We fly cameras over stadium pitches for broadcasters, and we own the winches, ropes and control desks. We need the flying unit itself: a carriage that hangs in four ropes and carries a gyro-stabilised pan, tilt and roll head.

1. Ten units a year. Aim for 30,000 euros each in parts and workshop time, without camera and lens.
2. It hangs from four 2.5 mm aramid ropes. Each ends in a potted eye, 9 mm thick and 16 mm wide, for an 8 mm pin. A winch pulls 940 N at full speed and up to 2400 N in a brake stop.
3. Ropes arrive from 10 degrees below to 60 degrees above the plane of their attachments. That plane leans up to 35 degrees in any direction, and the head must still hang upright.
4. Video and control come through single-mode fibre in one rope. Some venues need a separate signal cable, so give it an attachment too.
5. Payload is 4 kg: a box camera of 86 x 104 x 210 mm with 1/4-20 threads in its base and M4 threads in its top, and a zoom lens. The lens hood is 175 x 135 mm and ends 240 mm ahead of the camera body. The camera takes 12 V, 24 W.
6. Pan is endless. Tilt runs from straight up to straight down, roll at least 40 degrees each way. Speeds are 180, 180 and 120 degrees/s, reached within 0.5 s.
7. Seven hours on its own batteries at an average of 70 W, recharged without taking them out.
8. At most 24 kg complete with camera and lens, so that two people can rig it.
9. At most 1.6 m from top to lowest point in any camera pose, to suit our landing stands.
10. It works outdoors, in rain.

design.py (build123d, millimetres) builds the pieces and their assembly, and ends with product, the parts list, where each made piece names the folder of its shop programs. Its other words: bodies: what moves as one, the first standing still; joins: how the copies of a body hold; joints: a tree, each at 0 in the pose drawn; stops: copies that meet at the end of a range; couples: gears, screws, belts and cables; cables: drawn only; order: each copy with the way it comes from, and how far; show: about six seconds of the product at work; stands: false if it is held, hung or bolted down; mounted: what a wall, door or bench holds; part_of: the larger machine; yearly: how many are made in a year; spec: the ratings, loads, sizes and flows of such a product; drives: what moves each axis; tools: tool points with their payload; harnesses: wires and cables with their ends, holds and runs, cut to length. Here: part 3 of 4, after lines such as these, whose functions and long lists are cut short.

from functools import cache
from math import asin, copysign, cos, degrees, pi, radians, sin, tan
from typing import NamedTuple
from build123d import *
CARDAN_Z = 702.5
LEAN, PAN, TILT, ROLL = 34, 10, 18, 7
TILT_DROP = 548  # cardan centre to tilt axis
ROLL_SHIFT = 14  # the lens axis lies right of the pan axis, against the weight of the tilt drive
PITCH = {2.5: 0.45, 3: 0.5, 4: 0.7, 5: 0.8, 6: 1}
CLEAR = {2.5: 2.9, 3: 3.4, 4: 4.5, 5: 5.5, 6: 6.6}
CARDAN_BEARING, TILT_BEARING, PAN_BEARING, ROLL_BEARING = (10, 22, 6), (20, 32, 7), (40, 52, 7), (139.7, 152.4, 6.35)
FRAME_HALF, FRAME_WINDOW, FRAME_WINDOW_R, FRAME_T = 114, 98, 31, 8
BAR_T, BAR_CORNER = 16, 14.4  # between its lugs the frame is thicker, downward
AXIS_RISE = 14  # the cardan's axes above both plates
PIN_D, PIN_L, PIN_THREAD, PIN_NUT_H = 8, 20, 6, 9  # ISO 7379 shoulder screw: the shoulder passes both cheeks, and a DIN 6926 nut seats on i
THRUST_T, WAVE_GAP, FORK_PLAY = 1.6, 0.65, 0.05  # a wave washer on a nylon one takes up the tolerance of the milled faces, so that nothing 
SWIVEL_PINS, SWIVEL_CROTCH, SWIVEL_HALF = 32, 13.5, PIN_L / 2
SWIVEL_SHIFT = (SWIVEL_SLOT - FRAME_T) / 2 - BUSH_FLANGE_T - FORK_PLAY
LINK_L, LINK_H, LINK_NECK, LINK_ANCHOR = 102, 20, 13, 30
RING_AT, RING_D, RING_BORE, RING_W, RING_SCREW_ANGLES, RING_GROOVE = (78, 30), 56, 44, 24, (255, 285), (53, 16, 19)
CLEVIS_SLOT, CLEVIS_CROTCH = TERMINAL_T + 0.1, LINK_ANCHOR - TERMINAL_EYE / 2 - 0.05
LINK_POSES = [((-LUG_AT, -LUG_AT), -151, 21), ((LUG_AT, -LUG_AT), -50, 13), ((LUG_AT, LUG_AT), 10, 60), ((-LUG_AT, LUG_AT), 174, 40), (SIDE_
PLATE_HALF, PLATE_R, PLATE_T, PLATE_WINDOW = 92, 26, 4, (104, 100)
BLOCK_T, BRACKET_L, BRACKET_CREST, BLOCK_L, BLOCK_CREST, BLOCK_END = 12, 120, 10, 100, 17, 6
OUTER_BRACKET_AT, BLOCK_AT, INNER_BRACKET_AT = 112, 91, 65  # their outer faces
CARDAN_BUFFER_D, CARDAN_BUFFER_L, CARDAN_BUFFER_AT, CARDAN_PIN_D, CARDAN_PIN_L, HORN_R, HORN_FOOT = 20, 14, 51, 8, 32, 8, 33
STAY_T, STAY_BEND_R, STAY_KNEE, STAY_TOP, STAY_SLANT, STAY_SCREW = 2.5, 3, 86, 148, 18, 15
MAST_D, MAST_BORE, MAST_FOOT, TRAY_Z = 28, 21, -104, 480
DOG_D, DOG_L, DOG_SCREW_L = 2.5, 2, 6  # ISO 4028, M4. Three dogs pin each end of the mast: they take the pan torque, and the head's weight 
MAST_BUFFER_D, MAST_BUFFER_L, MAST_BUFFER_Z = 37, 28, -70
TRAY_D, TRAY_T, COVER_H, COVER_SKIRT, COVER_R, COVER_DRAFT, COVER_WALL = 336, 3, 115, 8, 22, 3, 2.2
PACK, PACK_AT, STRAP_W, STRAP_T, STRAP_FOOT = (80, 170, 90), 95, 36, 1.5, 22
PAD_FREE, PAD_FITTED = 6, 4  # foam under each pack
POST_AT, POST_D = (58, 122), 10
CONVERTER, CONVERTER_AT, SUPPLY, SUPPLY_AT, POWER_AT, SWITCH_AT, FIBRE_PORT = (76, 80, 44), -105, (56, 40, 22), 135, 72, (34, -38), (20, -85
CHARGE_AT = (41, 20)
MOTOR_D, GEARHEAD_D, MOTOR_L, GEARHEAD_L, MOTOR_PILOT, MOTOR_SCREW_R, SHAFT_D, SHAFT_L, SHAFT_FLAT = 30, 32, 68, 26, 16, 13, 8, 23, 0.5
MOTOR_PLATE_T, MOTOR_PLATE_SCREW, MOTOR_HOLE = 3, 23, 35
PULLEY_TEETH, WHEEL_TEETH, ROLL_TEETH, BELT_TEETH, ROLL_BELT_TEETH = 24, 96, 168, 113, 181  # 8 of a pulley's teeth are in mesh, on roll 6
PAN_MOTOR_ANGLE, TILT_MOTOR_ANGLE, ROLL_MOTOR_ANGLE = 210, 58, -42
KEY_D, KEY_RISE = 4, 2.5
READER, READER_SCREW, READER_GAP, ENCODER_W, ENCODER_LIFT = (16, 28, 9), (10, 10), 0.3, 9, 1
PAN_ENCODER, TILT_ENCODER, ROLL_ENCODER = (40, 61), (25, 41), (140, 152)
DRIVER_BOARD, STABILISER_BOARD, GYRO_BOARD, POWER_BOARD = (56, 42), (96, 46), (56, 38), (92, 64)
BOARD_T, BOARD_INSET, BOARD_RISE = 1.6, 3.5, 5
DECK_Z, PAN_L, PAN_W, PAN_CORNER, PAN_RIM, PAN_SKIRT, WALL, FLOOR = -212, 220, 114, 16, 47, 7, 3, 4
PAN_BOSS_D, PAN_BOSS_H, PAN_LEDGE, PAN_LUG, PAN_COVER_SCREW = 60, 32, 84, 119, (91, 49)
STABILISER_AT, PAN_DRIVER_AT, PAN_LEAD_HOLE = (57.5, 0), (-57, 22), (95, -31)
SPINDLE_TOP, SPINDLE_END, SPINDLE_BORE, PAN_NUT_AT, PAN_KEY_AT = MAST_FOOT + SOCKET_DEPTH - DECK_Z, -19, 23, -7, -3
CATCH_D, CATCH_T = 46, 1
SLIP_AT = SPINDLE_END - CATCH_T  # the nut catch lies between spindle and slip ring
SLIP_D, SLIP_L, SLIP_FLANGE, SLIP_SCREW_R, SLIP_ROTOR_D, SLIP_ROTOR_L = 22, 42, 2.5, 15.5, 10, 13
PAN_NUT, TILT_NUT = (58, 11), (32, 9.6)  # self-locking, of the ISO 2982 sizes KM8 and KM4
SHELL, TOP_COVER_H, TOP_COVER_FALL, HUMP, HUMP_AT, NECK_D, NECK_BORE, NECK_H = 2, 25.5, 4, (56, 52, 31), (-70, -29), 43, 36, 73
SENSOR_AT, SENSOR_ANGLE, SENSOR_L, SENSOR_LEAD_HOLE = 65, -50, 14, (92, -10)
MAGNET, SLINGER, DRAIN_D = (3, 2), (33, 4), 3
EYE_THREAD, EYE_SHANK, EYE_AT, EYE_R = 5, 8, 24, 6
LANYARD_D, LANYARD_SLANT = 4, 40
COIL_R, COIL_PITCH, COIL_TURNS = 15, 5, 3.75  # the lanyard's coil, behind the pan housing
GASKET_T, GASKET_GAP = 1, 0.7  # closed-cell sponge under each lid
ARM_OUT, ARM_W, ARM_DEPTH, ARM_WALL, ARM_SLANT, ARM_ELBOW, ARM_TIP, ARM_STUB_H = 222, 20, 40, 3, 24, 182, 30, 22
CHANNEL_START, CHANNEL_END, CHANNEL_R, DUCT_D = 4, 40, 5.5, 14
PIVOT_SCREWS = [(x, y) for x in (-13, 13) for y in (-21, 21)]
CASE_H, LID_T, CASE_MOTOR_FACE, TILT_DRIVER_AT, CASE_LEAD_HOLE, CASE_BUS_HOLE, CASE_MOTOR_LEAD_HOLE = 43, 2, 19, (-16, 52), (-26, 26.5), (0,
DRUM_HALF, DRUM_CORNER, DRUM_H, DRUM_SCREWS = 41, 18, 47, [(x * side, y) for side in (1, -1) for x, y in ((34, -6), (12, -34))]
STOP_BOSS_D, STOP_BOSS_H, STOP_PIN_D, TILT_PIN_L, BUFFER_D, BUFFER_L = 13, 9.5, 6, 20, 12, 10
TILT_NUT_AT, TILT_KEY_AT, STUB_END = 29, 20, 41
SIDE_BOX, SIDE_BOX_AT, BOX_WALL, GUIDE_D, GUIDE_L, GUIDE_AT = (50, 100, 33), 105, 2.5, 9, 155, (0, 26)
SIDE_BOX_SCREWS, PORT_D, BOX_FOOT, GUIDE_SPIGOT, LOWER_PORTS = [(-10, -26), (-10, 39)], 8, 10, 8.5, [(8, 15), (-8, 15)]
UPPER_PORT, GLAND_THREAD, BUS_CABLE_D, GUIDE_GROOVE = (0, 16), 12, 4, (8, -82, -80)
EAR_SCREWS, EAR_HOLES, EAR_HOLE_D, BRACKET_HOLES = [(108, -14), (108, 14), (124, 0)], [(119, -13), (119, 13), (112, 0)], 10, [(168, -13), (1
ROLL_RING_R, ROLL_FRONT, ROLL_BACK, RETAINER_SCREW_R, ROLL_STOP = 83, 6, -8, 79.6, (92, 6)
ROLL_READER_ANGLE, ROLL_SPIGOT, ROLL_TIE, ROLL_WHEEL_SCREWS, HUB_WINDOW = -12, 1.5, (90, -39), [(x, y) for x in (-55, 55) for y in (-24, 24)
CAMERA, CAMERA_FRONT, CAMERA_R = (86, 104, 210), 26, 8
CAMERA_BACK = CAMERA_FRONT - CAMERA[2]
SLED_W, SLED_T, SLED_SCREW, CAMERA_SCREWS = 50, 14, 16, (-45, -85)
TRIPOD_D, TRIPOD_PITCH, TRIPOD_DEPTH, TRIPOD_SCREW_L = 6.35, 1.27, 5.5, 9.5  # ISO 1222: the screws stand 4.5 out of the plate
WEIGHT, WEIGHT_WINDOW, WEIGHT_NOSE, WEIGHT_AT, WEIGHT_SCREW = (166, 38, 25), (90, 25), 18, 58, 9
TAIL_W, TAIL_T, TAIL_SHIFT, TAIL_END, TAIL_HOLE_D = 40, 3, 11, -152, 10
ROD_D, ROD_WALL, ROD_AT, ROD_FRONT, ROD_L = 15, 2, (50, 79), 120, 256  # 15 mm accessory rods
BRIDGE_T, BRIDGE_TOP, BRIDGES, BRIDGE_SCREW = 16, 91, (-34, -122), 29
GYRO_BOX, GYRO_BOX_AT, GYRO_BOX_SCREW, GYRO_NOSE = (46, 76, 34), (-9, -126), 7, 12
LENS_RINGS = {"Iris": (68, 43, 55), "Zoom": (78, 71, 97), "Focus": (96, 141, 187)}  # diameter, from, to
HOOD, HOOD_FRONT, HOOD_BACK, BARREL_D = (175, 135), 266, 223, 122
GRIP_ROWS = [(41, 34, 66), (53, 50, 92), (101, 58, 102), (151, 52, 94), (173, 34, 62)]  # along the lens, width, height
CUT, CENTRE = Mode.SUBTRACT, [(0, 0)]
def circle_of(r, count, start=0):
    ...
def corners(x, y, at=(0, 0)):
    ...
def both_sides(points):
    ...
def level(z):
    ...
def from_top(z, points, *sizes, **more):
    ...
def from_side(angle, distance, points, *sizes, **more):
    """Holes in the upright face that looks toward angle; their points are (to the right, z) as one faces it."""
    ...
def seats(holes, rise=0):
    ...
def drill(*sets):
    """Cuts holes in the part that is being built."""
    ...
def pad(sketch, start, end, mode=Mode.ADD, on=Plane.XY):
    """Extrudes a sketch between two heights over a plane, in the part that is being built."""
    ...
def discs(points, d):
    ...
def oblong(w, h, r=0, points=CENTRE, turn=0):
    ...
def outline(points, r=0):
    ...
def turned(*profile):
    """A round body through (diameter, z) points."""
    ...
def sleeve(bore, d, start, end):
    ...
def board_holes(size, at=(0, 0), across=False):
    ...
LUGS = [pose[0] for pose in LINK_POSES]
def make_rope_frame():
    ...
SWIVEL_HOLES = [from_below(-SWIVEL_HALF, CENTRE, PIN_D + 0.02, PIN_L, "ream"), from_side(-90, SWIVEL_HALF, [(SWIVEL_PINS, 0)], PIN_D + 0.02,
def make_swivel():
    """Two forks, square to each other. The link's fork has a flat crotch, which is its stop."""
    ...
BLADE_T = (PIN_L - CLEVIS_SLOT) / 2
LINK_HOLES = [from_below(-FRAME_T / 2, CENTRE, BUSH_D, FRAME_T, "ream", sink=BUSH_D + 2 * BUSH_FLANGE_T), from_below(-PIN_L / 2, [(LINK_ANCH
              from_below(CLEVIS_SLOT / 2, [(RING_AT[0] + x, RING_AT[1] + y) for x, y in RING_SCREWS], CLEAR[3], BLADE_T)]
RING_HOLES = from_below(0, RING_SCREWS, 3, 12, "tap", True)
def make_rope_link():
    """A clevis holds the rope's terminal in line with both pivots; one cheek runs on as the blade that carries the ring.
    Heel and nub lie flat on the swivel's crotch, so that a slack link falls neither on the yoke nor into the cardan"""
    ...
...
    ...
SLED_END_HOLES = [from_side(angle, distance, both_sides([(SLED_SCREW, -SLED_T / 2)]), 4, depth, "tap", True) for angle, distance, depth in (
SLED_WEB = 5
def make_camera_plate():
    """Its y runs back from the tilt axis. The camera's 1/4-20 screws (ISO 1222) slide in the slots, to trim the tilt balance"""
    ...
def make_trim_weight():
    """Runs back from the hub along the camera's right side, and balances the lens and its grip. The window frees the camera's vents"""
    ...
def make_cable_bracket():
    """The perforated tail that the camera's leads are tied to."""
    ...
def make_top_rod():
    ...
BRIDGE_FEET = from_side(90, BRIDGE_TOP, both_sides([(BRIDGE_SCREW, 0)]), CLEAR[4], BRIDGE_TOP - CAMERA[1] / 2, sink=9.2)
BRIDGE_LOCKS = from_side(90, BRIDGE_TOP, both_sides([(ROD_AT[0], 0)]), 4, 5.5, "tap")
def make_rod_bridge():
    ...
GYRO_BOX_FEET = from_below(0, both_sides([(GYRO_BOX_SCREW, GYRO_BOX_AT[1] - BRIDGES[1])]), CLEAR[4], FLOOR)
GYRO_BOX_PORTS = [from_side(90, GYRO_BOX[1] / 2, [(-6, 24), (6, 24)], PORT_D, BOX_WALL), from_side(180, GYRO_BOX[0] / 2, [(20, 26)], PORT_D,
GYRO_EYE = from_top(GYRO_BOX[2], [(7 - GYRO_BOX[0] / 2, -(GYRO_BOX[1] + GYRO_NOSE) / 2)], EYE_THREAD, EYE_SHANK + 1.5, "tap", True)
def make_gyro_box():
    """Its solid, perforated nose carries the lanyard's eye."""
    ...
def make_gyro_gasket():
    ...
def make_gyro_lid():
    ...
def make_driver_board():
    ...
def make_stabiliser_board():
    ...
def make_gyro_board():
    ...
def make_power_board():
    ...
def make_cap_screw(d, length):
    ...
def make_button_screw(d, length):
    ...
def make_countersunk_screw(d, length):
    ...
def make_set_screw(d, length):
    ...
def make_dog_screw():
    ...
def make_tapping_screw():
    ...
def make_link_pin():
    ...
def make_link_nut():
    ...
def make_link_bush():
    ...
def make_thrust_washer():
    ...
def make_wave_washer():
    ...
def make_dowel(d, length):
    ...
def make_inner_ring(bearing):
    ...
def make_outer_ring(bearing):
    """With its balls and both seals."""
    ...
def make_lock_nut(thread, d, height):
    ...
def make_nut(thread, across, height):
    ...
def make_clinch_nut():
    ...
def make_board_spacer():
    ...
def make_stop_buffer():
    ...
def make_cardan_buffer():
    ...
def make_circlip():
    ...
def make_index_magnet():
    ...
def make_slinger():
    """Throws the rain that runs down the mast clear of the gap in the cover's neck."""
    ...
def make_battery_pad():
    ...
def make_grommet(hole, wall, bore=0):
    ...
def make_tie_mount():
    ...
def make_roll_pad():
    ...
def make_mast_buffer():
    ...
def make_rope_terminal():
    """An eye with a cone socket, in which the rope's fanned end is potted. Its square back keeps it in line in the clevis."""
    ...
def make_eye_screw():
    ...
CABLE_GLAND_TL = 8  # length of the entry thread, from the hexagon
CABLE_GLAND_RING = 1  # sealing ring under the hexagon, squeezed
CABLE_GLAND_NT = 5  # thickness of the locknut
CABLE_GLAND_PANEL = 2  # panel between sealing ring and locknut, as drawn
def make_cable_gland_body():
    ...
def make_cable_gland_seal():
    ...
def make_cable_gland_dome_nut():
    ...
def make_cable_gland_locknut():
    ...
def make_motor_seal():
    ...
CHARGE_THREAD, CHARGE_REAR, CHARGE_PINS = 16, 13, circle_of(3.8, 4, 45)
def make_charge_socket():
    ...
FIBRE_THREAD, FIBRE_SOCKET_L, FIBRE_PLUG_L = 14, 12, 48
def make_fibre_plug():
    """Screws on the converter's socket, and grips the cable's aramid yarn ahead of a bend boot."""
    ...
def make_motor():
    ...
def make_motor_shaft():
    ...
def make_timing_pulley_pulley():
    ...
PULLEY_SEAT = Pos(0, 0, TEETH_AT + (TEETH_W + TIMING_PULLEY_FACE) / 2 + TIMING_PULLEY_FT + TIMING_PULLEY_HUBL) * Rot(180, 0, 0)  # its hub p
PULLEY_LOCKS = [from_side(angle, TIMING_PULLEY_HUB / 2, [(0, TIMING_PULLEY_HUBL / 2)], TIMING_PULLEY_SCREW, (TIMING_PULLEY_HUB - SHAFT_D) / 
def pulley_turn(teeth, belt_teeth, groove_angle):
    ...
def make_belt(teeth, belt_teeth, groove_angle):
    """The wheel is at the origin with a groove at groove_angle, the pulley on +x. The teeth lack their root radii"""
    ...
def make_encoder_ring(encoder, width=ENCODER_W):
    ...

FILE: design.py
@cache
def make_encoder_reader():
    """Its sensing face is at x = 0."""
    with BuildPart() as part:
        pad(oblong(*READER[:2], 1.5, [(READER[0] / 2, 0)]), 0, READER[2])
        drill(from_top(READER[2], corners(0, READER_SCREW[1], (READER_SCREW[0], 0))[:2], CLEAR[3], READER[2]))
    return part.part


def make_slip_ring_body():
    with BuildPart() as part:
        pad(discs(CENTRE, SLIP_D), -SLIP_L, 0)
        pad(discs(CENTRE, 2 * SLIP_SCREW_R + 7), 0, SLIP_FLANGE)
        drill(from_top(SLIP_FLANGE, SLIP_SCREWS.points, CLEAR[3], SLIP_FLANGE), from_top(SLIP_FLANGE, CENTRE, SLIP_ROTOR_D + 0.1, SLIP_L - 6))
    return part.part


def make_slip_ring_rotor():
    end = SLIP_FLANGE + SLIP_ROTOR_L
    with BuildPart() as part:
        pad(discs(CENTRE, SLIP_ROTOR_D), SLIP_FLANGE + 6.1 - SLIP_L, end - 2)
        pad(oblong(SLIP_ROTOR_D, 4, 0, [(0, -4.2), (0, 4.2)]), end - 6, end, CUT)
    return part.part


def make_index_sensor():
    return turned((0, -7.5), (5, -7.5), (5, 0), (8, 0), (8, 2), (5, 2), (5, SENSOR_L - 7.5), (0, SENSOR_L - 7.5))


@cache
def make_battery():
    with BuildPart() as part:
        pad(oblong(*PACK[:2], 6), 0, PACK[2])
        pad(oblong(STRAP_W + 0.6, PACK[1]), PACK[2] - STRAP_T, PACK[2], CUT)
        chamfer(part.faces().filter_by(Axis.Z).sort_by(Axis.Z)[1].edges().filter_by(Axis.X), 2)
    return part.part


def flanged_unit(size):
    with BuildPart() as part:
        pad(oblong(*size[:2], 2), 0, size[2])
        pad(oblong(size[0] + 22, 20, 2), 0, 2)
        drill(from_top(2, both_sides([(size[0] / 2 + 6, 0)]), CLEAR[3], 2))
    return part.part


FIBRE_SOCKET = (FIBRE_PORT[0], FIBRE_PORT[1] - CONVERTER_AT)


def make_fibre_converter():
    with BuildPart() as part:
        add(flanged_unit(CONVERTER))
        pad(discs([(0, CONVERTER[2] - 10)], 9.6), -CONVERTER[1] / 2 - 8, 0, on=Plane.XZ)  # BNC socket, 75 ohm
        pad(discs([FIBRE_SOCKET], FIBRE_THREAD), -FIBRE_SOCKET_L, 0)
    return part.part


def make_camera_supply():
    return flanged_unit(SUPPLY)


def make_main_switch():
    with BuildPart() as part:
        pad(oblong(19, 12.7), -11, 0)
        pad(oblong(21, 15), 0, 2)
        pad(outline([(-8.3, 2), (8.3, 2), (8.3, 5.1), (-8.3, 3.1)]), -5, 5, on=Plane.XZ)
        pad(oblong(0.8, 4.8, 0, both_sides([(3.5, 0)])), -17.1, -11)
    return part.part


BAYONET_D, BAYONET_L, BAYONET_LUG_D, MOUNT_D, MOUNT_FACE = 42, 8, 47, 50, CAMERA_FRONT + 4  # 2/3 inch B4 mount, 48 mm flange distance
VIDEO_SOCKET, POWER_SOCKET = (24, 22), (26, -22)


def make_camera():
    with BuildPart() as part:
        pad(oblong(*CAMERA[:2], CAMERA_R), CAMERA_BACK, CAMERA_FRONT)
        chamfer(part.edges().filter_by(Plane.XY), 1.5)
        pad(discs([VIDEO_SOCKET], 9.6), CAMERA_BACK - 8, CAMERA_BACK)
        pad(discs([POWER_SOCKET], 16), CAMERA_BACK - 2, CAMERA_BACK)
        for x in (-CAMERA[0] / 2, CAMERA[0] / 2 - 1):
            pad(oblong(50, 3, 0, [(0, -70 - 8 * k) for k in range(8)]), x, x + 1, CUT, Plane.YZ)  # vents
        pad(discs(CENTRE, MOUNT_D), CAMERA_FRONT, MOUNT_FACE)
        drill(from_top(MOUNT_FACE, CENTRE, BAYONET_D, BAYONET_L + 2), from_side(-90, CAMERA[1] / 2, [(0, z) for z in CAMERA_SCREWS], TRIPOD_D, TRIPOD_DEPTH),
              from_side(90, CAMERA[1] / 2, both_sides([(BRIDGE_SCREW, z) for z in BRIDGES]), 4, 10))
    return part.part


def bayonet_lugs(play, turn):
    with BuildSketch() as s:
        with PolarLocations(BAYONET_D / 2, 3, turn):
            Rectangle(8, 14 + play)
        Circle((BAYONET_LUG_D + play) / 2, mode=Mode.INTERSECT)
    return s.sketch


def make_bayonet_ring():
    """The camera's breech lock: a sixth of a turn draws the lens's lugs onto the mount."""
    with BuildPart() as part:
        add(turned((MOUNT_D, CAMERA_FRONT + 0.5), (58, CAMERA_FRONT + 0.5), (58, MOUNT_FACE + 4), (BAYONET_D + 0.4, MOUNT_FACE + 4), (BAYONET_D + 0.4, MOUNT_FACE + 2), (MOUNT_D, MOUNT_FACE + 2)))
        pad(bayonet_lugs(1, 60), MOUNT_FACE + 2, MOUNT_FACE + 4, CUT)
        pad(oblong(12, 6, 2, [(32, 0)]), CAMERA_FRONT + 2, MOUNT_FACE + 4)
    return part.part


GRIP_AT, GRIP_TURN = (-74, -27), 14


def make_lens():
    """A wide broadcast zoom with its servo grip."""
    barrel = [(0, MOUNT_FACE - BAYONET_L), (BAYONET_D, MOUNT_FACE - BAYONET_L), (BAYONET_D, MOUNT_FACE + 5), (62, MOUNT_FACE + 5)]
    for d, start, end in LENS_RINGS.values():
        barrel += [(d - 3, start - 6), (d - 3, end + 3)]
    barrel += [(BARREL_D, HOOD_BACK - 14), (BARREL_D, HOOD_BACK + 18), (BARREL_D - 10, HOOD_BACK + 18), (BARREL_D - 12, HOOD_BACK + 13), (92, HOOD_BACK + 13), (86, HOOD_BACK + 4), (0, HOOD_BACK + 4)]
    with BuildPart() as part:
        for z, width, height in GRIP_ROWS:
            with BuildSketch(level(z)), Locations(GRIP_AT):
                RectangleRounded(width, height, 0.4 * width, GRIP_TURN)
        loft()
        for z, width, height in GRIP_ROWS[2:4]:  # bands
            pad(oblong(width + 2, height + 2, 0.4 * width + 1, [GRIP_AT], GRIP_TURN), z - 3, z + 3)
        pad(oblong(50, 40, 8, [(-45, -14)], GRIP_TURN), 103, 135)
        pad(oblong(16, 14, 4, [(GRIP_AT[0] - 6, GRIP_AT[1] + 47)], GRIP_TURN), 76, 126)  # zoom rocker
        add(turned(*barrel))
        pad(bayonet_lugs(0, 0), MOUNT_FACE, MOUNT_FACE + 2)
        with BuildSketch(Plane.XZ):  # front glass
            with BuildLine():
                Polyline((0, HOOD_BACK + 13), (0, HOOD_BACK + 4), (42, HOOD_BACK + 4))
                TangentArc((0, HOOD_BACK + 13), (42, HOOD_BACK + 4), tangent=(1, 0))
            make_face()
        revolve(axis=Axis.Z)
        for d, start, end in LENS_RINGS.values():
            add(sleeve(d - 8.1, d + 2, start - 0.1, end + 0.1), mode=CUT)
    return part.part


def make_lens_ring(name):
    d, start, end = LENS_RINGS[name]
    with BuildPart() as part:
        add(sleeve(d - 8, d, start, end))
        pad(discs(circle_of(d / 2 + 0.5, 36), 3), start, end, CUT)
    return part.part


def make_lens_hood():
    with BuildPart() as part:
        for inset, back, mode in ((0, HOOD_BACK, Mode.ADD), (3, HOOD_BACK + 3, CUT)):
            for z, width, height, r in ((back, HOOD[0] - 14, HOOD[1] - 2, 24), (HOOD_FRONT, *HOOD, 14)):
                with BuildSketch(level(z)):
                    RectangleRounded(width - 2 * inset, height - 2 * inset, r - inset)
            loft(ruled=True, mode=mode)
        pad(discs(CENTRE, BARREL_D + 8), HOOD_BACK - 12, HOOD_BACK + 20)
        pad(discs(CENTRE, BARREL_D), HOOD_BACK - 12, HOOD_FRONT, CUT)
    return part.part


# ---- Where the links stand
FLIP = Rot(180, 0, 0)
AT_CARDAN = Pos(0, 0, CARDAN_Z)
AT_MAST = AT_CARDAN * Rot(0, 0, -PAN)
AT_FRAME = AT_MAST * Rot(-LEAN, 0, 0)
AT_SWIVELS = [AT_FRAME * Pos(*lug, SWIVEL_SHIFT - AXIS_RISE - FRAME_T / 2) * Rot(0, 0, heading) for lug, heading, _ in LINK_POSES]
AT_LINKS = [swivel * Pos(SWIVEL_PINS, SWIVEL_SHIFT, 0) * Rot(90, 0, 0) * Rot(0, 0, pose[2]) for swivel, pose in zip(AT_SWIVELS, LINK_POSES)]
AT_RINGS = [link * Pos(*RING_AT, CLEVIS_SLOT / 2) * Rot(0, 180, 0) for link in AT_LINKS]
AT_TERMINALS = [link * Pos(LINK_ANCHOR, 0, 0) for link in AT_LINKS[:4]]
AT_BUSHES = [AT_FRAME * Pos(*lug, -AXIS_RISE - FRAME_T) * FLIP for lug in LUGS] + [link * seats(LINK_HOLES[0])[0] for link in AT_LINKS]
AT_PINS = [place * seats(holes)[0] for holes in SWIVEL_HOLES for place in AT_SWIVELS] + [place * Pos(0, 0, PIN_L / 2) for place in AT_TERMINALS]  # the upright pins' low heads face the yoke


def upright(angle, distance):
    return AT_FRAME * Rot(0, 0, angle + 90) * Pos(0, -distance, 0) * Rot(90, 0, 0)


AT_BRACKETS = [upright(-90, OUTER_BRACKET_AT), upright(90, OUTER_BRACKET_AT), upright(0, INNER_BRACKET_AT), upright(180, INNER_BRACKET_AT)]
AT_BLOCKS = [upright(-90, BLOCK_AT), upright(90, BLOCK_AT)]
AT_CARDAN_BEARINGS = [bracket * Pos(0, 0, -TRUNNION_TIP) for bracket in AT_BRACKETS]
AT_COLLAR = AT_MAST * Pos(0, 0, STAY_TOP - STAY_T / 2)
AT_FLANGE = AT_MAST * Pos(0, 0, TRAY_Z)
AT_TRAY = AT_FLANGE * Pos(0, 0, TRAY_T)
AT_SPINDLE = AT_MAST * Pos(0, 0, DECK_Z)
AT_DECK = AT_CARDAN * Pos(0, 0, DECK_Z)
AT_TOP_COVER = AT_DECK * Pos(0, 0, PAN_RIM)
AT_PIVOT = AT_CARDAN * Pos(0, 0, -TILT_DROP)
AT_ARMS = [AT_PIVOT * Rot(0, 0, turn) * Rot(90, 0, 0) for turn in (180, 0)]
AT_LEFT, AT_RIGHT = [arm * ARM_FACE.location for arm in AT_ARMS]
AT_SIDE_BOX = AT_RIGHT * Pos(0, SIDE_BOX_AT, 0)
AT_GUIDE = AT_SIDE_BOX * seats(GUIDE_SOCKET)[0] * FLIP
AT_LOOM = AT_ARMS[1] * ARM_SLOPE.location
AT_DRIVE_STUB, AT_IDLER_STUB = AT_LEFT * Rot(0, 0, -TILT), AT_RIGHT * Rot(0, 0, TILT)
AT_CRADLE = AT_PIVOT * Pos(ROLL_SHIFT, 0, 0) * Rot(90 + TILT, 0, 0)
AT_SIDES = [AT_CRADLE * Rot(0, 0, turn) for turn in (180, 0)]
AT_CAMERA = AT_CRADLE * Rot(0, 0, ROLL)
AT_SLED = AT_CAMERA * Pos(0, -CAMERA[1] / 2, 0) * Rot(-90, 0, 0)
AT_BRIDGES = [AT_CAMERA * Pos(0, 0, z) for z in BRIDGES]
AT_WEIGHT = AT_CAMERA * Pos(WEIGHT_AT, 0, HUB_BACK) * Rot(0, 90, 0)
AT_TIE_MOUNTS = [AT_WEIGHT * Pos(x, 12, WEIGHT[2] / 2) for x in (132, 116)]
AT_GYRO = AT_CAMERA * Pos(GYRO_BOX_AT[0], BRIDGE_TOP, GYRO_BOX_AT[1]) * Rot(-90, 0, 0)
AT_PORTS = [box * seat for box, ports in ((AT_SIDE_BOX, [SIDE_BOX_PORTS]), (AT_GYRO, GYRO_BOX_PORTS)) for holes in ports for seat in seats(holes)]
AT_GLAND = AT_SIDE_BOX * seats(GLAND_PORT)[0]
AT_EYES = [AT_GYRO * seats(GYRO_EYE)[0], AT_DECK * seats(PAN_EYE)[0]]
AT_LANYARD = Pos((AT_EYES[1] * Pos(EYE_R, 0, EYE_AT)).position) * Rot(0, 180 + LANYARD_SLANT, 0)

AT_COIL = AT_LANYARD * Rot(0, 0, -45) * Pos(-COIL_R, COIL_R, COIL_R)
AT_COIL_QUARTERS = [AT_COIL * Rot(0, 0, 90 * k) * Pos(COIL_R, 0, COIL_PITCH * k / 4) for k in range(int(4 * COIL_TURNS) + 1)]
AT_CHARGE, AT_FIBRE_PLUG = AT_FLANGE * Pos(*CHARGE_AT, 0), AT_TRAY * Pos(*FIBRE_PORT, -FIBRE_SOCKET_L) * FLIP

# Each drive: the wheel's axis in the plane of the motor's face with x toward the motor, the wheel's and belt's teeth, the angle of a groove, the turn of the motor plate
DRIVES = [(AT_DECK * Rot(0, 0, PAN_MOTOR_ANGLE) * FLIP, (WHEEL_TEETH, BELT_TEETH, PAN_MOTOR_ANGLE + PAN), PAN_MOTOR_ANGLE),
          (AT_LEFT * Pos(0, 0, CASE_MOTOR_FACE) * Rot(0, 0, TILT_MOTOR_ANGLE), (WHEEL_TEETH, BELT_TEETH, -TILT - TILT_MOTOR_ANGLE), 90 - TILT_MOTOR_ANGLE),
          (AT_CRADLE * Pos(0, 0, ROLL_FRONT) * Rot(0, 0, ROLL_MOTOR_ANGLE), (ROLL_TEETH, ROLL_BELT_TEETH, ROLL - ROLL_MOTOR_ANGLE), 90)]
AT_MOTORS = [place * Pos(centres(*belt[:2]), 0, 0) * Rot(0, 0, turn) for place, belt, turn in DRIVES]
AT_PULLEYS = [place * Pos(centres(*belt[:2]), 0, 0) * Rot(0, 0, pulley_turn(*belt)) for place, belt, _ in DRIVES]
AT_PULLEY_SCREWS = [place * PULLEY_SEAT * seats(hole, -sunk)[0] for place in AT_PULLEYS for hole, sunk in zip(PULLEY_LOCKS, (SHAFT_FLAT, 0))]
AT_READERS = [place * Rot(0, 0, angle) * Pos(encoder[1] / 2 + READER_GAP, 0, 0) for place, angle, encoder in (
    (AT_DECK * Pos(0, 0, PAN_BOSS_H), 90, PAN_ENCODER), (AT_ARMS[0] * ARM_INNER_FACE.location, 90, TILT_ENCODER), (AT_CRADLE * Pos(0, 0, ROLL_BACK) * FLIP, -ROLL_READER_ANGLE, ROLL_ENCODER))]
BOARDS = [(AT_DECK * Pos(*PAN_DRIVER_AT, FLOOR + BOARD_RISE) * Rot(0, 0, 90), DRIVER_BOARD), (AT_LEFT * Pos(*TILT_DRIVER_AT, FLOOR + BOARD_RISE), DRIVER_BOARD),
          (AT_SIDE_BOX * Pos(0, 0, FLOOR + BOARD_RISE) * Rot(0, 0, -90), DRIVER_BOARD), (AT_DECK * Pos(*STABILISER_AT, FLOOR + BOARD_RISE) * Rot(0, 0, 90), STABILISER_BOARD),
          (AT_GYRO * Pos(0, 0, FLOOR + BOARD_RISE) * Rot(0, 0, 90), GYRO_BOARD), (AT_TRAY * Pos(0, POWER_AT, BOARD_RISE), POWER_BOARD)]
AT_BOARD_HOLES = [place * Pos(x, y, 0) for place, size in BOARDS for x, y in board_holes(size)]


def on(places, holes, rise=0):
    """The seats of screws in these holes of a piece, for each of its copies."""
    return [place * seat for place in (places if isinstance(places, list) else [places]) for seat in seats(holes, rise)]


if __name__ == "__main__":
    assembly = Compound(children=[
        AT_FRAME * Pos(0, 0, -AXIS_RISE - FRAME_T) * make_rope_frame(),  # Rope frame-1
        *[place * make_swivel() for place in AT_SWIVELS],  # Swivel
        *[place * make_link_pin() for place in AT_PINS],  # Link pin
        *[place * Pos(0, 0, -PIN_L) * FLIP * make_link_nut() for place in AT_PINS],  # Link nut
        *[place * make_link_bush() for place in AT_BUSHES],  # Link bush
        *[place * FLIP * Pos(0, 0, FRAME_T) * make_thrust_washer() for place in AT_BUSHES],  # Thrust washer
        *[place * FLIP * Pos(0, 0, FRAME_T + THRUST_T) * make_wave_washer() for place in AT_BUSHES],  # Wave washer
        *[place * make_rope_link() for place in AT_LINKS[:4]],  # Rope link
        AT_LINKS[4] * make_rope_link(),  # Spare link-1
        *[place * make_fibre_ring() for place in AT_RINGS],  # Fibre ring
        *[place * make_button_screw(3, 16) for place in on(AT_RINGS, RING_HOLES, BLADE_T)],  # Ring screw
        *[place * make_rope_terminal() for place in AT_TERMINALS],  # Rope terminal
        *[place * make_trunnion_bracket() for place in AT_BRACKETS],  # Trunnion bracket
        *[place * make_button_screw(4, 25) for place in on(AT_BRACKETS[:2], FOOT_SCREWS, BAR_T)],  # Frame screw
        AT_FRAME * Pos(0, 0, -AXIS_RISE - PLATE_T) * make_cardan_plate(),  # Cardan plate-1
        AT_BLOCKS[0] * make_bearing_block(),  # Bearing block-1
        AT_BLOCKS[1] * make_stop_block(),  # Stop block-1
        *[place * make_button_screw(4, 12) for place in on(AT_BRACKETS[2:] + AT_BLOCKS, FOOT_SCREWS, PLATE_T)],  # Cardan screw
        *[place * make_dowel(3, 10) for place in on(AT_BRACKETS + AT_BLOCKS, FOOT_DOWELS, 1 - FOOT_DOWELS.depth)],  # Dowel
        *[place * FLIP * make_trunnion() for place in AT_BRACKETS],  # Trunnion
        *[place * make_inner_ring(CARDAN_BEARING) for place in AT_CARDAN_BEARINGS],  # Cardan bearing inner
        *[place * make_outer_ring(CARDAN_BEARING) for place in AT_CARDAN_BEARINGS],  # Cardan bearing outer
        *[place * make_dowel(CARDAN_PIN_D, CARDAN_PIN_L) for place in on(AT_BLOCKS[1], BLOCK_PINS, -BLOCK_T)],  # Cardan stop pin
        *[place * make_cardan_buffer() for place in on(AT_BLOCKS[1], BLOCK_PINS, CARDAN_PIN_L - BLOCK_T)],  # Cardan buffer
        *[place * make_dowel(STOP_PIN_D, TILT_PIN_L) for place in on(AT_LEFT, CASE_BUFFERS, -STOP_BOSS_H)],  # Tilt stop pin
        *[place * make_stop_buffer() for place in on(AT_LEFT, CASE_BUFFERS, TILT_PIN_L - STOP_BOSS_H)],  # Stop buffer
        AT_MAST * make_mast_hub(),  # Mast hub-1
        AT_COLLAR * make_mast_collar(),  # Mast collar-1
        *[place * make_cap_screw(5, 20) for place in on(AT_MAST, HUB_CLAMP[0]) + on(AT_COLLAR, COLLAR_CLAMP[0])],  # Clamp screw
        *[AT_MAST * Rot(0, 0, turn) * make_mast_stay() for turn in (0, 180)],  # Mast stay
        *[place * make_button_screw(3, 8) for place in on(AT_MAST, HUB_STAY_SCREWS[0], STAY_T) + on(AT_MAST, HUB_STAY_SCREWS[1], STAY_T) + on(AT_COLLAR, COLLAR_HOLES[1], STAY_T)],  # Stay screw
        AT_MAST * Pos(0, 0, MAST_FOOT) * make_mast(),  # Mast-1
        AT_MAST * Pos(0, 0, MAST_BUFFER_Z) * make_mast_buffer(),  # Mast buffer-1
        AT_FLANGE * make_tray_flange(),  # Tray flange-1
        *[place * make_dog_screw() for piece, locks in ((AT_SPINDLE, SPINDLE_LOCKS), (AT_FLANGE, FLANGE_LOCKS)) for hole in locks for place in on(piece, hole, -0.5)],  # Mast set screw
        AT_FLANGE * make_tray(),  # Tray-1
        *[place * make_button_screw(4, 10) for place in on(AT_FLANGE, FLANGE_SCREWS, TRAY_T) + [AT_FLANGE * Pos(x, y, 0) * FLIP for x, y in corners(*POST_AT)]],  # Tray screw
        *[AT_FLANGE * Pos(x, y, 0) * FLIP * make_clinch_nut() for x, y in corners(PACK_AT, STRAP_SCREW)],  # Clinch nut
        *[AT_TRAY * Pos(x, 0, 0) * make_battery_pad() for x in (-PACK_AT, PACK_AT)],  # Battery pad
        *[AT_TRAY * Pos(x, 0, PAD_FITTED) * make_battery() for x in (-PACK_AT, PACK_AT)],  # Battery
        *[AT_TRAY * Pos(x, 0, 0) * Rot(0, 0, 90) * make_battery_strap() for x in (-PACK_AT, PACK_AT)],  # Battery strap
        *[AT_TRAY * Pos(x, y, STRAP_T) * make_button_screw(4, 8) for x, y in corners(PACK_AT, STRAP_SCREW)],  # Strap screw
        AT_TRAY * Pos(0, CONVERTER_AT, 0) * make_fibre_converter(),  # Fibre converter-1
        AT_FIBRE_PLUG * make_fibre_plug(),  # Fibre plug-1
        AT_CHARGE * make_charge_socket(),  # Charge socket-1
        AT_CHARGE * Pos(0, 0, TRAY_T) * make_nut(CHARGE_THREAD, 19, 3),  # Charge socket nut-1
        AT_TRAY * Pos(0, SUPPLY_AT, 0) * make_camera_supply(),  # Camera supply-1
        *[AT_TRAY * Pos(x, y, 2) * make_button_screw(3, 5) for x, y in UNIT_SCREWS],  # Unit screw
        AT_FLANGE * Pos(*SWITCH_AT, 0) * FLIP * make_main_switch(),  # Main switch-1
        *[AT_TRAY * Pos(x, y, 0) * make_cover_post() for x, y in corners(*POST_AT)],  # Cover post
        AT_TRAY * make_upper_cover(),  # Upper cover-1
        *[AT_TRAY * Pos(x, y, COVER_H + COVER_WALL) * make_button_screw(4, 10) for x, y in corners(*POST_AT)],  # Upper cover screw
        AT_SPINDLE * make_spindle(),  # Spindle-1
        AT_DECK * make_pan_housing(),  # Pan housing-1
        *[AT_DECK * Pos(0, 0, z) * make_inner_ring(PAN_BEARING) for z in (PAN_BOSS_H - PAN_BEARING[2], 0)],  # Pan bearing inner
        *[AT_DECK * Pos(0, 0, z) * make_outer_ring(PAN_BEARING) for z in (PAN_BOSS_H - PAN_BEARING[2], 0)],  # Pan bearing outer
        AT_SPINDLE * Pos(0, 0, PAN_BEARING[2]) * make_pan_spacer(),  # Pan spacer-1
        AT_SPINDLE * Pos(0, 0, PAN_BOSS_H) * make_encoder_spacer(),  # Encoder spacer-1
        AT_SPINDLE * Pos(0, 0, PAN_BOSS_H + ENCODER_LIFT) * make_encoder_ring(PAN_ENCODER, ENCODER_W - ENCODER_LIFT),  # Pan encoder ring-1
        on(AT_SPINDLE, SPINDLE_MAGNET, -SPINDLE_MAGNET.depth)[0] * make_index_magnet(),  # Index magnet-1
        AT_SPINDLE * Pos(0, 0, PAN_RIM + NECK_H + 0.7 + SLINGER[1] / 2) * make_slinger(),  # Slinger-1
        AT_READERS[0] * make_encoder_reader(),  # Pan encoder reader-1
        AT_SPINDLE * FLIP * make_pan_wheel(),  # Pan wheel-1
        *[place * make_dowel(KEY_D, 6) for place in on(AT_SPINDLE, SPINDLE_KEY, -3.8) + on(AT_DRIVE_STUB, STUB_KEY, -3.8)],  # Key pin
        AT_SPINDLE * Pos(0, 0, PAN_NUT_AT) * FLIP * make_lock_nut(PAN_BEARING[0], *PAN_NUT),  # Pan lock nut-1
        AT_SPINDLE * Pos(0, 0, SPINDLE_END) * FLIP * make_nut_catch(),  # Nut catch-1
        AT_SPINDLE * Pos(0, 0, SLIP_AT) * FLIP * make_slip_ring_body(),  # Slip ring body-1
        AT_DECK * Pos(0, 0, SLIP_AT) * FLIP * make_slip_ring_rotor(),  # Slip ring rotor-1
        *[place * make_button_screw(3, 8) for place in on(AT_SPINDLE, SLIP_SCREWS, CATCH_T + SLIP_FLANGE)],  # Slip ring screw
        AT_TOP_COVER * make_pan_top_cover(),  # Pan top cover-1
        AT_TOP_COVER * make_pan_rear_cover(),  # Pan rear cover-1
        on(AT_TOP_COVER, SENSOR_HOLE)[0] * make_index_sensor(),  # Index sensor-1
        AT_DECK * Pos(0, 0, -PAN_SKIRT) * make_pan_bottom_cover(),  # Pan bottom cover-1
        *[place * make_button_screw(3, 8) for place in on(AT_DECK, PAN_TOP_SCREWS, 3) + on(AT_DECK, PAN_BOTTOM_SCREWS, 3)],  # Pan cover screw
        *[place * make_motor() for place in AT_MOTORS],  # Motor
        *[place * make_motor_shaft() for place in AT_PULLEYS],  # Motor shaft
        *[place * PULLEY_SEAT * make_timing_pulley_pulley() for place in AT_PULLEYS],  # Motor pulley
        *[place * make_set_screw(4, 4) for place in AT_PULLEY_SCREWS],  # Pulley set screw
        *[place * make_motor_plate() for place in AT_MOTORS],  # Motor plate
        *[place * make_countersunk_screw(3, 8) for place in on(AT_MOTORS, MOTOR_PLATE_HOLES, -0.04)],  # Motor screw
        *[place * Pos(x, y, MOTOR_PLATE_T) * make_button_screw(3, 8) for place in AT_MOTORS for x, y in motor_feet((0, 0), 0)],  # Motor plate screw
        DRIVES[0][0] * make_belt(*DRIVES[0][1]),  # Pan belt-1
        DRIVES[1][0] * make_belt(*DRIVES[1][1]),  # Tilt belt-1
        DRIVES[2][0] * make_belt(*DRIVES[2][1]),  # Roll belt-1
        *[place * Pos(READER_SCREW[0], side * READER_SCREW[1], READER[2]) * make_cap_screw(3, 14) for place in AT_READERS for side in (-1, 1)],  # Reader screw
        *[place * make_driver_board() for place, _ in BOARDS[:3]],  # Driver board
        BOARDS[3][0] * make_stabiliser_board(),  # Stabiliser board-1
        BOARDS[4][0] * make_gyro_board(),  # Gyro board-1
        BOARDS[5][0] * make_power_board(),  # Power board-1
        *[place * Pos(0, 0, -BOARD_RISE) * make_board_spacer() for place in AT_BOARD_HOLES],  # Board spacer
        *[place * Pos(0, 0, BOARD_T) * make_cap_screw(2.5, 10) for place in AT_BOARD_HOLES],  # Board screw
        *[place * make_yoke_arm() for place in AT_ARMS],  # Yoke arm
        *[place * make_cap_screw(5, 30) for place in on(AT_ARMS, ARM_JIG_HOLES[1])],  # Arm screw
        *[place * Pos(0, 0, -TILT_BEARING[2]) * make_inner_ring(TILT_BEARING) for place in (AT_LEFT, AT_RIGHT)],  # Tilt bearing inner
        *[place * Pos(0, 0, -TILT_BEARING[2]) * make_outer_ring(TILT_BEARING) for place in (AT_LEFT, AT_RIGHT)],  # Tilt bearing outer
        AT_LEFT * make_tilt_case(),  # Tilt case-1
        *[place * make_grommet(PORT_D, FLOOR) for place in on(AT_LEFT, CASE_PORTS)],  # Case grommet
        *[AT_LEFT * Pos(x, y, FLOOR) * make_button_screw(4, 12) for x, y in PIVOT_SCREWS],  # Case screw
        AT_LEFT * Pos(*TILT_MOTOR, 0) * make_motor_seal(),  # Motor seal-1
        AT_LEFT * Pos(0, 0, CASE_H) * make_tilt_gasket(),  # Tilt gasket-1
        AT_LEFT * Pos(0, 0, CASE_H + GASKET_GAP) * make_tilt_lid(),  # Tilt lid-1
        *[place * make_button_screw(3, 8) for place in on(AT_LEFT, CASE_LID_HOLES, GASKET_GAP + LID_T)],  # Tilt lid screw
        AT_LEFT * make_encoder_cover(),  # Encoder cover-1
        AT_LEFT * make_rear_encoder_cover(),  # Rear encoder cover-1
        *[AT_LEFT * Pos(x, y, FLOOR) * make_tapping_screw() for x, y in DRUM_SCREWS],  # Encoder cover screw
        AT_DRIVE_STUB * make_drive_stub(),  # Drive stub-1
        AT_DRIVE_STUB * Pos(0, 0, -ARM_W - ENCODER_W - 0.5) * make_encoder_ring(TILT_ENCODER),  # Tilt encoder ring-1
        AT_READERS[1] * make_encoder_reader(),  # Tilt encoder reader-1
        AT_DRIVE_STUB * make_tilt_wheel(),  # Tilt wheel-1
        AT_DRIVE_STUB * Pos(0, 0, TILT_NUT_AT) * make_lock_nut(JOURNAL, *TILT_NUT),  # Tilt lock nut-1
        AT_IDLER_STUB * make_idler_stub(),  # Idler stub-1
        AT_IDLER_STUB * Pos(0, 0, 0.05) * make_circlip(),  # Circlip-1
        *[place * make_countersunk_screw(4, 10) for place in on(AT_DRIVE_STUB, stub_screws(DRIVE_BACK)) + on(AT_IDLER_STUB, stub_screws(IDLER_BACK))],  # Stub screw
        AT_RIGHT * make_pivot_cap(),  # Pivot cap-1
        *[AT_RIGHT * Pos(x, y, LID_T) * make_button_screw(4, 10) for x, y in PIVOT_SCREWS],  # Pivot cap screw
        AT_SIDE_BOX * make_side_box(),  # Side box-1
        *[place * make_button_screw(4, 25) for place in on(AT_SIDE_BOX, SIDE_BOX_FEET, ARM_W)],  # Side box screw
        AT_GLAND * make_cable_gland_body(),  # Cable gland-1
        AT_GLAND * make_cable_gland_seal(),  # Gland seal-1
        AT_GLAND * make_cable_gland_dome_nut(),  # Gland dome nut-1
        AT_GLAND * Pos(0, 0, CABLE_GLAND_PANEL - BOX_WALL) * make_cable_gland_locknut(),  # Gland nut-1
        AT_SIDE_BOX * Pos(0, 0, SIDE_BOX[2]) * make_side_gasket(),  # Side gasket-1
        AT_SIDE_BOX * Pos(0, 0, SIDE_BOX[2] + GASKET_GAP) * make_side_box_lid(),  # Side box lid-1
        *[place * make_button_screw(3, 8) for place in on(AT_SIDE_BOX, box_lid_screws(SIDE_BOX), GASKET_GAP + LID_T)],  # Side lid screw
        AT_GUIDE * make_loop_guide(),  # Loop guide-1
        *[place * make_box_spacer() for place in on(AT_SIDE_BOX, SIDE_BOX_FEET)],  # Box spacer
        AT_LOOM * make_loom_cover(),  # Loom cover-1
        *[AT_LOOM * Pos(s, ARM_DEPTH / 2, -5) * Rot(-90, 0, 0) * make_tapping_screw() for s in LOOM_SCREWS],  # Loom cover screw
        *[place * make_side_bracket() for place in AT_SIDES],  # Side bracket
        AT_CRADLE * make_roll_ring(),  # Roll ring-1
        *[place * Pos(x, y, ROLL_BACK) * FLIP * make_cap_screw(4, 20) for place in AT_SIDES for x, y in EAR_SCREWS],  # Ear screw
        *[AT_CRADLE * Pos(x, y, (ROLL_FRONT + ROLL_BACK) / 2) * Rot(90, 0, 0) * make_roll_pad() for x, y in both_sides([ROLL_STOP])],  # Roll stop pad
        AT_CRADLE * Pos(0, 0, ROLL_FACE - ROLL_BEARING[2]) * make_inner_ring(ROLL_BEARING),  # Roll bearing inner-1
        AT_CRADLE * Pos(0, 0, ROLL_FACE - ROLL_BEARING[2]) * make_outer_ring(ROLL_BEARING),  # Roll bearing outer-1
        AT_CRADLE * Pos(0, 0, ROLL_FACE) * make_roll_retainer(),  # Roll retainer-1
        *[place * make_button_screw(3, 6) for place in on(AT_CRADLE, RETAINER_SCREWS, ROLL_NIP + LID_T)],  # Retainer screw
        AT_READERS[2] * make_encoder_reader(),  # Roll encoder reader-1
        AT_CAMERA * make_roll_hub(),  # Roll hub-1
        AT_CAMERA * Pos(0, 0, HUB_BACK + 0.5) * make_encoder_ring(ROLL_ENCODER),  # Roll encoder ring-1
        AT_CAMERA * make_roll_wheel(),  # Roll wheel-1
        *[AT_CAMERA * Pos(x, y, ROLL_WHEEL_FRONT) * make_cap_screw(4, 25) for x, y in ROLL_HUB_HOLES[0].points],  # Roll wheel screw
        AT_SLED * make_camera_plate(),  # Camera plate-1
        *[AT_CAMERA * Pos(x, y, ROLL_WHEEL_FRONT) * make_cap_screw(4, 50) for x, y in SLED_SCREWS],  # Camera plate screw
        AT_CAMERA * make_camera(),  # Camera-1
        *[AT_SLED * Pos(0, -z, -SLED_WEB) * FLIP * make_cap_screw(TRIPOD_D, TRIPOD_SCREW_L) for z in CAMERA_SCREWS],  # Camera screw
        AT_WEIGHT * make_trim_weight(),  # Trim weight-1
        *[AT_CAMERA * Pos(x, y, ROLL_WHEEL_FRONT) * make_cap_screw(4, 50) for x, y in WEIGHT_SCREWS],  # Weight screw
        AT_CAMERA * Pos(0, 0, CAMERA_BACK - TAIL_T) * make_cable_bracket(),  # Cable bracket-1
        *[place * make_button_screw(4, 10) for place in on(AT_SLED, SLED_END_HOLES[1], TAIL_T)],  # Cable bracket screw
        *[place * make_tie_mount() for place in AT_TIE_MOUNTS],  # Tie mount
        AT_CAMERA * make_bayonet_ring(),  # Bayonet ring-1
        AT_CAMERA * make_lens(),  # Lens-1
        AT_CAMERA * make_lens_ring("Iris"),  # Iris ring-1
        AT_CAMERA * make_lens_ring("Zoom"),  # Zoom ring-1
        AT_CAMERA * make_lens_ring("Focus"),  # Focus ring-1
        AT_CAMERA * make_lens_hood(),  # Lens hood-1
        *[place * make_rod_bridge() for place in AT_BRIDGES],  # Rod bridge
        *[place * make_countersunk_screw(4, 45) for place in on(AT_BRIDGES, BRIDGE_FEET, -0.12)],  # Bridge screw
        *[AT_CAMERA * Pos(x, y, ROD_FRONT) * make_top_rod() for x, y in both_sides([ROD_AT])],  # Top rod
        *[place * make_set_screw(4, 4) for place in on(AT_BRIDGES, BRIDGE_LOCKS, -0.5)],  # Rod set screw
        AT_GYRO * make_gyro_box(),  # Gyro box-1
        *[place * FLIP * make_button_screw(4, 10) for place in on(AT_GYRO, GYRO_BOX_FEET, -FLOOR)],  # Gyro box screw

        AT_GYRO * Pos(0, 0, GYRO_BOX[2]) * make_gyro_gasket(),  # Gyro gasket-1
        AT_GYRO * Pos(0, 0, GYRO_BOX[2] + GASKET_GAP) * make_gyro_lid(),  # Gyro lid-1
        *[place * make_button_screw(3, 8) for place in on(AT_GYRO, box_lid_screws(GYRO_BOX), GASKET_GAP + LID_T)],  # Gyro lid screw
        *[place * make_grommet(PORT_D, BOX_WALL) for place in AT_PORTS[:2]],  # Grommet
        *[place * make_grommet(PORT_D, BOX_WALL, BUS_CABLE_D) for place in AT_PORTS[2:]],  # Sealing grommet
        AT_DECK * Pos(*PAN_LEAD_HOLE, FLOOR) * make_grommet(DUCT_D, FLOOR),  # Floor grommet-1
        *[place * make_eye_screw() for place in AT_EYES],  # Eye screw
    ])


# ---- The product
def at(place, x=0, y=0, z=0):
    return [round(v, 3) for v in (place * Pos(x, y, z)).position]


def way(place, x=0, y=0, z=1):
    return [round(v, 6) for v in ((place * Pos(x, y, z)).position - place.position)]


def copies(name, first, last=None):
    """Copies 1 to first, or first to last."""
    return [f"{name}-{k}" for k in (range(first, last + 1) if last else range(1, first + 1))]


def ones(*names):
    return [f"{name}-1" for name in names]


def made(material, finish, *names):
    return {name: {"folder": name.lower().replace(" ", "_"), "material": material, "finish": finish} for name in names}


def bought(what, *names, **more):
    return {name: {"bought": what, **more} for name in names}


def thread(male, d, pitch, start, end):
    return {"male": male, "d": d, "pitch": pitch, "from": [0, 0, start], "to": [0, 0, end]}


def tapped(holes, pitch=0):
    return [{"male": False, "d": holes.d, "pitch": pitch or holes.pitch, "from": at(seat), "to": at(seat, z=-holes.depth)} for seat in seats(holes)]


def hinge(name, parent, child, place, axis=(0, 0, 1), **more):
    return {"name": name, "type": "hinge", "on": parent, "moves": child, "at": at(place), "axis": way(place, *axis), **more}


def put(names, place=None, direction=(0, 0, 1), travel=40):
    """A step of the assembly: what comes in, and from which side of that place."""
    step = {"put": [names] if isinstance(names, str) else names}
    return {**step, "from": way(place, *direction), "travel": travel} if place else step


def group(name, *steps):
    return {"group": name, "steps": list(steps)}


def bearing(name, k):
    return [f"{name} bearing inner-{k}", f"{name} bearing outer-{k}"]


X, Y, Z, NEG_X, NEG_Y, NEG_Z = (1, 0, 0), (0, 1, 0), (0, 0, 1), (-1, 0, 0), (0, -1, 0), (0, 0, -1)
AL_7075, AL_6061, AL_5052, STAINLESS = "aluminium 7075-T6", "aluminium 6061-T6", "aluminium 5052-H32", "stainless steel 303"
BLACK, GREY, GREY_PAINT, CLEAR_ANODISED = "#17171a anodised aluminium", "#3e3e3c anodised aluminium", "#3e3e3c paint", "aluminium"
MOTOR = "brushless servo motor 30 mm, 14.4 V 30 W, Hall sensors, with backlash-free strain wave gearhead 32 mm 30:1, 0.9 N m, 1.8 N m peak"
LENS = "2/3 inch B4 broadcast zoom lens 14 x 4.3 mm with servo motors and encoders for zoom, focus and iris"
GLAND = "cable gland M12 x 1.5, cable 3.5 to 7 mm, nylon, IP68"
SLIP_RING = "capsule slip ring 22 mm, 4 rings 10 A, 2 signal rings, one 75 ohm HD-SDI channel"

PIECES = {
    **made(AL_7075, BLACK, "Rope frame", "Swivel", "Trunnion bracket", "Bearing block", "Stop block", "Cardan plate", "Mast hub", "Loop guide", "Cable bracket"),
    **made(AL_7075, "#77787c anodised aluminium", "Rope link", "Mast", "Spindle", "Mast collar"),
    "Spare link": made(AL_7075, BLACK, "Rope link")["Rope link"],  # lies idle along the side lug, for a separate signal cable
    **made(AL_7075, GREY, "Yoke arm"),
    **made(AL_6061, GREY, "Pan housing"),
    **made(AL_6061, BLACK, "Tray flange", "Tilt case", "Side bracket", "Roll ring", "Roll hub", "Roll wheel", "Camera plate", "Rod bridge", "Gyro box"),
    **made(AL_6061, CLEAR_ANODISED, "Pan wheel", "Pan spacer", "Encoder spacer", "Box spacer", "Tilt wheel", "Top rod", "Cover post"),
    **made(AL_5052, BLACK, "Mast stay", "Tray", "Battery strap", "Motor plate", "Tilt lid", "Pivot cap", "Roll retainer", "Gyro lid"),
    **made(STAINLESS, GREY_PAINT, "Side box"),
    **made("stainless steel 304", GREY_PAINT, "Side box lid"),
    **made("stainless steel 304", "stainless steel", "Nut catch"),
    **made(STAINLESS, "stainless steel", "Trunnion", "Drive stub", "Idler stub"),
    **made("mild steel S235", "black paint", "Trim weight"),
    **made("acetal (POM)", "black plastic", "Fibre ring"),
    **made("ASA", "black plastic", "Upper cover"),
    **made("PA12", "#3a3d42 plastic", "Pan top cover", "Pan rear cover", "Loom cover"),
    **made("PA12", "black plastic", "Pan bottom cover", "Encoder cover", "Rear encoder cover"),
    **made("foam", "black rubber", "Tilt gasket", "Side gasket", "Gyro gasket"),
    **made("FR4", "green", "Driver board", "Stabiliser board", "Gyro board", "Power board"),
    **bought("ISO7380 M3x5 with thread lock", "Unit screw"),
    **bought("ISO7380 M3x6 with thread lock", "Retainer screw"),
    **bought("ISO7380 M3x8 with thread lock", "Stay screw", "Slip ring screw", "Pan cover screw", "Motor plate screw", "Tilt lid screw", "Side lid screw", "Gyro lid screw"),
    **bought("ISO7380 M3x16 with nylon patch", "Ring screw"),
    **bought("ISO7380 M4x8 with nylon patch", "Strap screw"),
    **bought("ISO7380 M4x10 with thread lock", "Tray screw", "Pivot cap screw", "Cable bracket screw", "Gyro box screw"),
    **bought("ISO7380 M4x10 with nylon patch", "Upper cover screw"),  # an anaerobic lock would crack the ASA
    **bought("ISO7380 M4x12 with thread lock", "Cardan screw", "Case screw", finish="blackened steel"),
    **bought("ISO7380 M4x25 with thread lock", "Frame screw", finish="blackened steel"),
    **bought("ISO7380 M4x25 with thread lock", "Side box screw"),
    **bought("ISO4762 M2.5x10 with thread lock", "Board screw"),
    **bought("ISO4762 M3x14 with thread lock", "Reader screw"),
    **bought("ISO4762 M4x20 with thread lock", "Ear screw"),
    **bought("ISO4762 M4x25 with thread lock", "Roll wheel screw"),
    **bought("ISO4762 M4x50 with thread lock", "Camera plate screw", "Weight screw"),
    **bought("ISO4762 M5x20 with thread lock", "Clamp screw"),
    **bought("ISO4762 M5x30 with thread lock", "Arm screw"),
    **bought("ISO10642 M3x8 with thread lock", "Motor screw"),
    **bought("ISO10642 M4x10 with thread lock", "Stub screw"),
    **bought("ISO10642 M4x45 with thread lock", "Bridge screw"),
    **bought("ISO4026 M4x4 with thread lock", "Pulley set screw", "Rod set screw"),
    **bought("dog point set screw M4 x 6, ISO 4028, stainless, thread lock", "Mast set screw", material="stainless steel", finish="stainless steel", grams=0.4, threads=[thread(True, 4, PITCH[4], 0, DOG_L - DOG_SCREW_L)]),
    **bought("TAPPING 3.5x13", "Encoder cover screw", "Loom cover screw"),
    **bought("ISO2338 3x10", "Dowel"),
    **bought("ISO2338 4x6", "Key pin"),
    **bought("DIN137 M8", "Wave washer", material="stainless spring steel", finish="stainless steel"),
    **bought("NYLON M8", "Thrust washer"),
    **bought("flanged nylon-insert lock nut M6, DIN 6926, stainless", "Link nut", material="stainless steel", finish="stainless steel", grams=4, threads=[thread(False, PIN_THREAD, 1, 0, PIN_NUT_H)]),
    **bought("flanged composite bush 8 x 10 x 7.5, flange 15", "Link bush", material="mild steel strip with sintered bronze and PTFE lining", finish="tin-plated steel", grams=2.33),
    **bought("MAGNET 3x2", "Index magnet"),
    **bought("ORING 33x4", "Slinger", material="rubber EPDM"),
    **bought("shaft circlip DIN 471 20 x 1.2, groove 19 x 1.3", "Circlip", material="stainless spring steel", finish="stainless steel", grams=1.3),
    **bought("hardened dowel pin 8 m6 x 32, steel, ISO 8734", "Cardan stop pin", material="hardened stainless steel", finish="ground steel", grams=12.6),
    **bought("hardened dowel pin 6 m6 x 20, steel, ISO 8734", "Tilt stop pin", material="hardened stainless steel", finish="ground steel", grams=4.4),
    **bought("foam pad 74 x 160 x 6, EPDM, self-adhesive", "Battery pad", material="foam EPDM", finish="black rubber", grams=10),
    **bought("CLINCH M4", "Clinch nut"),
    **bought("FOOT 10x3", "Roll stop pad"),
    **bought("SWITCH rocker", "Main switch"),
    **bought("deep groove ball bearing 6900-2RS, 10 x 22 x 6, sealed, 2.7 kN", "Cardan bearing inner", "Cardan bearing outer", material="bearing steel", finish="steel"),
    **bought("deep groove ball bearing 6804-2RS, 20 x 32 x 7, sealed, 4 kN", "Tilt bearing inner", "Tilt bearing outer", material="bearing steel", finish="steel"),
    **bought("thin section bearing 40 x 52 x 7, radial, sealed, 3.4 kN", "Pan bearing inner", "Pan bearing outer", material="bearing steel", finish="steel"),
    **bought("thin section bearing 139.7 x 152.4 x 6.35, four-point, sealed, 10 kN", "Roll bearing inner", "Roll bearing outer", material="bearing steel", finish="steel"),
    **bought("shoulder screw 8 x 20, M6, ISO 7379, stainless, thread lock", "Link pin", material="stainless steel", finish="stainless steel", grams=15, threads=[thread(True, PIN_THREAD, 1, -PIN_L, -PIN_L - 11)]),
    **bought("socket cap screw 1/4-20 UNC x 3/8, stainless, nylon patch", "Camera screw", material="stainless steel", finish="stainless steel", grams=5, threads=[thread(True, TRIPOD_D, TRIPOD_PITCH, 0, -TRIPOD_SCREW_L)]),
    **bought("pillar eye screw M5, stainless, thread lock", "Eye screw", material="stainless steel", finish="stainless steel", grams=12, threads=[thread(True, EYE_THREAD, PITCH[EYE_THREAD], 0, -EYE_SHANK)]),
    **bought("bearing lock nut M40x1.5, self-locking", "Pan lock nut", material="steel", finish="zinc steel", grams=100, threads=[thread(False, PAN_BEARING[0], 1.5, 0, PAN_NUT[1])]),
    **bought("bearing lock nut M20x1, self-locking", "Tilt lock nut", material="steel", finish="zinc steel", grams=30, threads=[thread(False, JOURNAL, 1, 0, TILT_NUT[1])]),
    **bought("aluminium spacer M2.5 x 5, plain", "Board spacer", material="aluminium", finish="aluminium", grams=0.2),
    **bought("polyurethane tube 12 x 5.7, 80 Shore A, cut to 10", "Stop buffer", material="polyurethane rubber", finish="black rubber", grams=1.1),
    **bought("polyurethane tube spring 20 x 7.5, 80 Shore A, cut to 14", "Cardan buffer", material="polyurethane rubber", finish="black rubber", grams=4.5),
    **bought("sponge ring 31.6 x 39 x 4, closed-cell EPDM", "Motor seal", material="foam EPDM", finish="black rubber", grams=0.3),
    **bought(GLAND, "Cable gland", material="PA6", finish="black plastic", grams=2, threads=[thread(True, GLAND_THREAD, 1.5, CABLE_GLAND_RING, CABLE_GLAND_RING - CABLE_GLAND_TL)]),
    **bought(GLAND, "Gland seal", material="rubber", finish="black rubber", grams=0.6),  # drawn as sold; the dome nut closes it on the cable
    **bought(GLAND, "Gland dome nut", material="PA6", finish="black plastic", grams=1.3),
    **bought(GLAND, "Gland nut", material="PA6", finish="black plastic", grams=1, threads=[thread(False, GLAND_THREAD, 1.5, -BOX_WALL, -BOX_WALL - CABLE_GLAND_NT)]),
    **bought("circular panel socket M16 x 1, 4 female contacts, 5 A, IP67", "Charge socket", material="brass", finish="nickel", grams=14, threads=[thread(True, CHARGE_THREAD, 1, 0, 9)]),
    **bought("panel nut M16 x 1", "Charge socket nut", material="brass", finish="nickel", grams=3, threads=[thread(False, CHARGE_THREAD, 1, 0, 3)]),
    **bought("sealed screw-on LC fibre plug with bend boot, IP67", "Fibre plug", material="PA6", finish="black plastic", grams=12, threads=[thread(False, FIBRE_THREAD, 1, -7, 0)]),
    **bought("rubber grommet, hole 8, wall 4, bore 6", "Case grommet", material="rubber EPDM", finish="black rubber"),
    **bought("rubber grommet, hole 8, wall 2.5, bore 6", "Grommet", material="rubber EPDM", finish="black rubber"),
    **bought("rubber membrane grommet, hole 8, wall 2.5, seals on a cable of 4", "Sealing grommet", material="rubber EPDM", finish="black rubber"),
    **bought("rubber grommet, hole 14, wall 4, bore 12", "Floor grommet", material="rubber EPDM", finish="black rubber"),
    **bought("cable tie mount 12.5 x 12.5, self-adhesive", "Tie mount", material="ABS", finish="black plastic"),
    **bought("rubber sleeve 27 x 37 x 28", "Mast buffer", material="rubber EPDM", finish="grey rubber", grams=15),
    **bought("potted eye terminal for 2.5 mm aramid rope, stainless", "Rope terminal", material="stainless steel", finish="stainless steel", grams=13),
    **bought(MOTOR, "Motor", material="steel", finish="black paint", grams=280, threads=tapped(from_top(0, MOTOR_SCREWS, 3, 6))),
    **bought(MOTOR, "Motor shaft", material="steel", finish="steel", grams=10),
    **bought("timing pulley HTD 3M, 24 teeth, 9 mm belt, bore 8", "Motor pulley", material="aluminium 6061", finish="aluminium", grams=14.3, threads=[found for hole in PULLEY_LOCKS for found in tapped(hole)]),
    **bought("timing belt HTD 3M, 3 mm pitch, 9 wide, endless, 339 long, 113 teeth", "Pan belt", "Tilt belt", material="rubber", finish="black rubber", grams=6.5, flexible=True),
    **bought("timing belt HTD 3M, 3 mm pitch, 9 wide, endless, 543 long, 181 teeth", "Roll belt", material="rubber", finish="black rubber", grams=10.5, flexible=True),
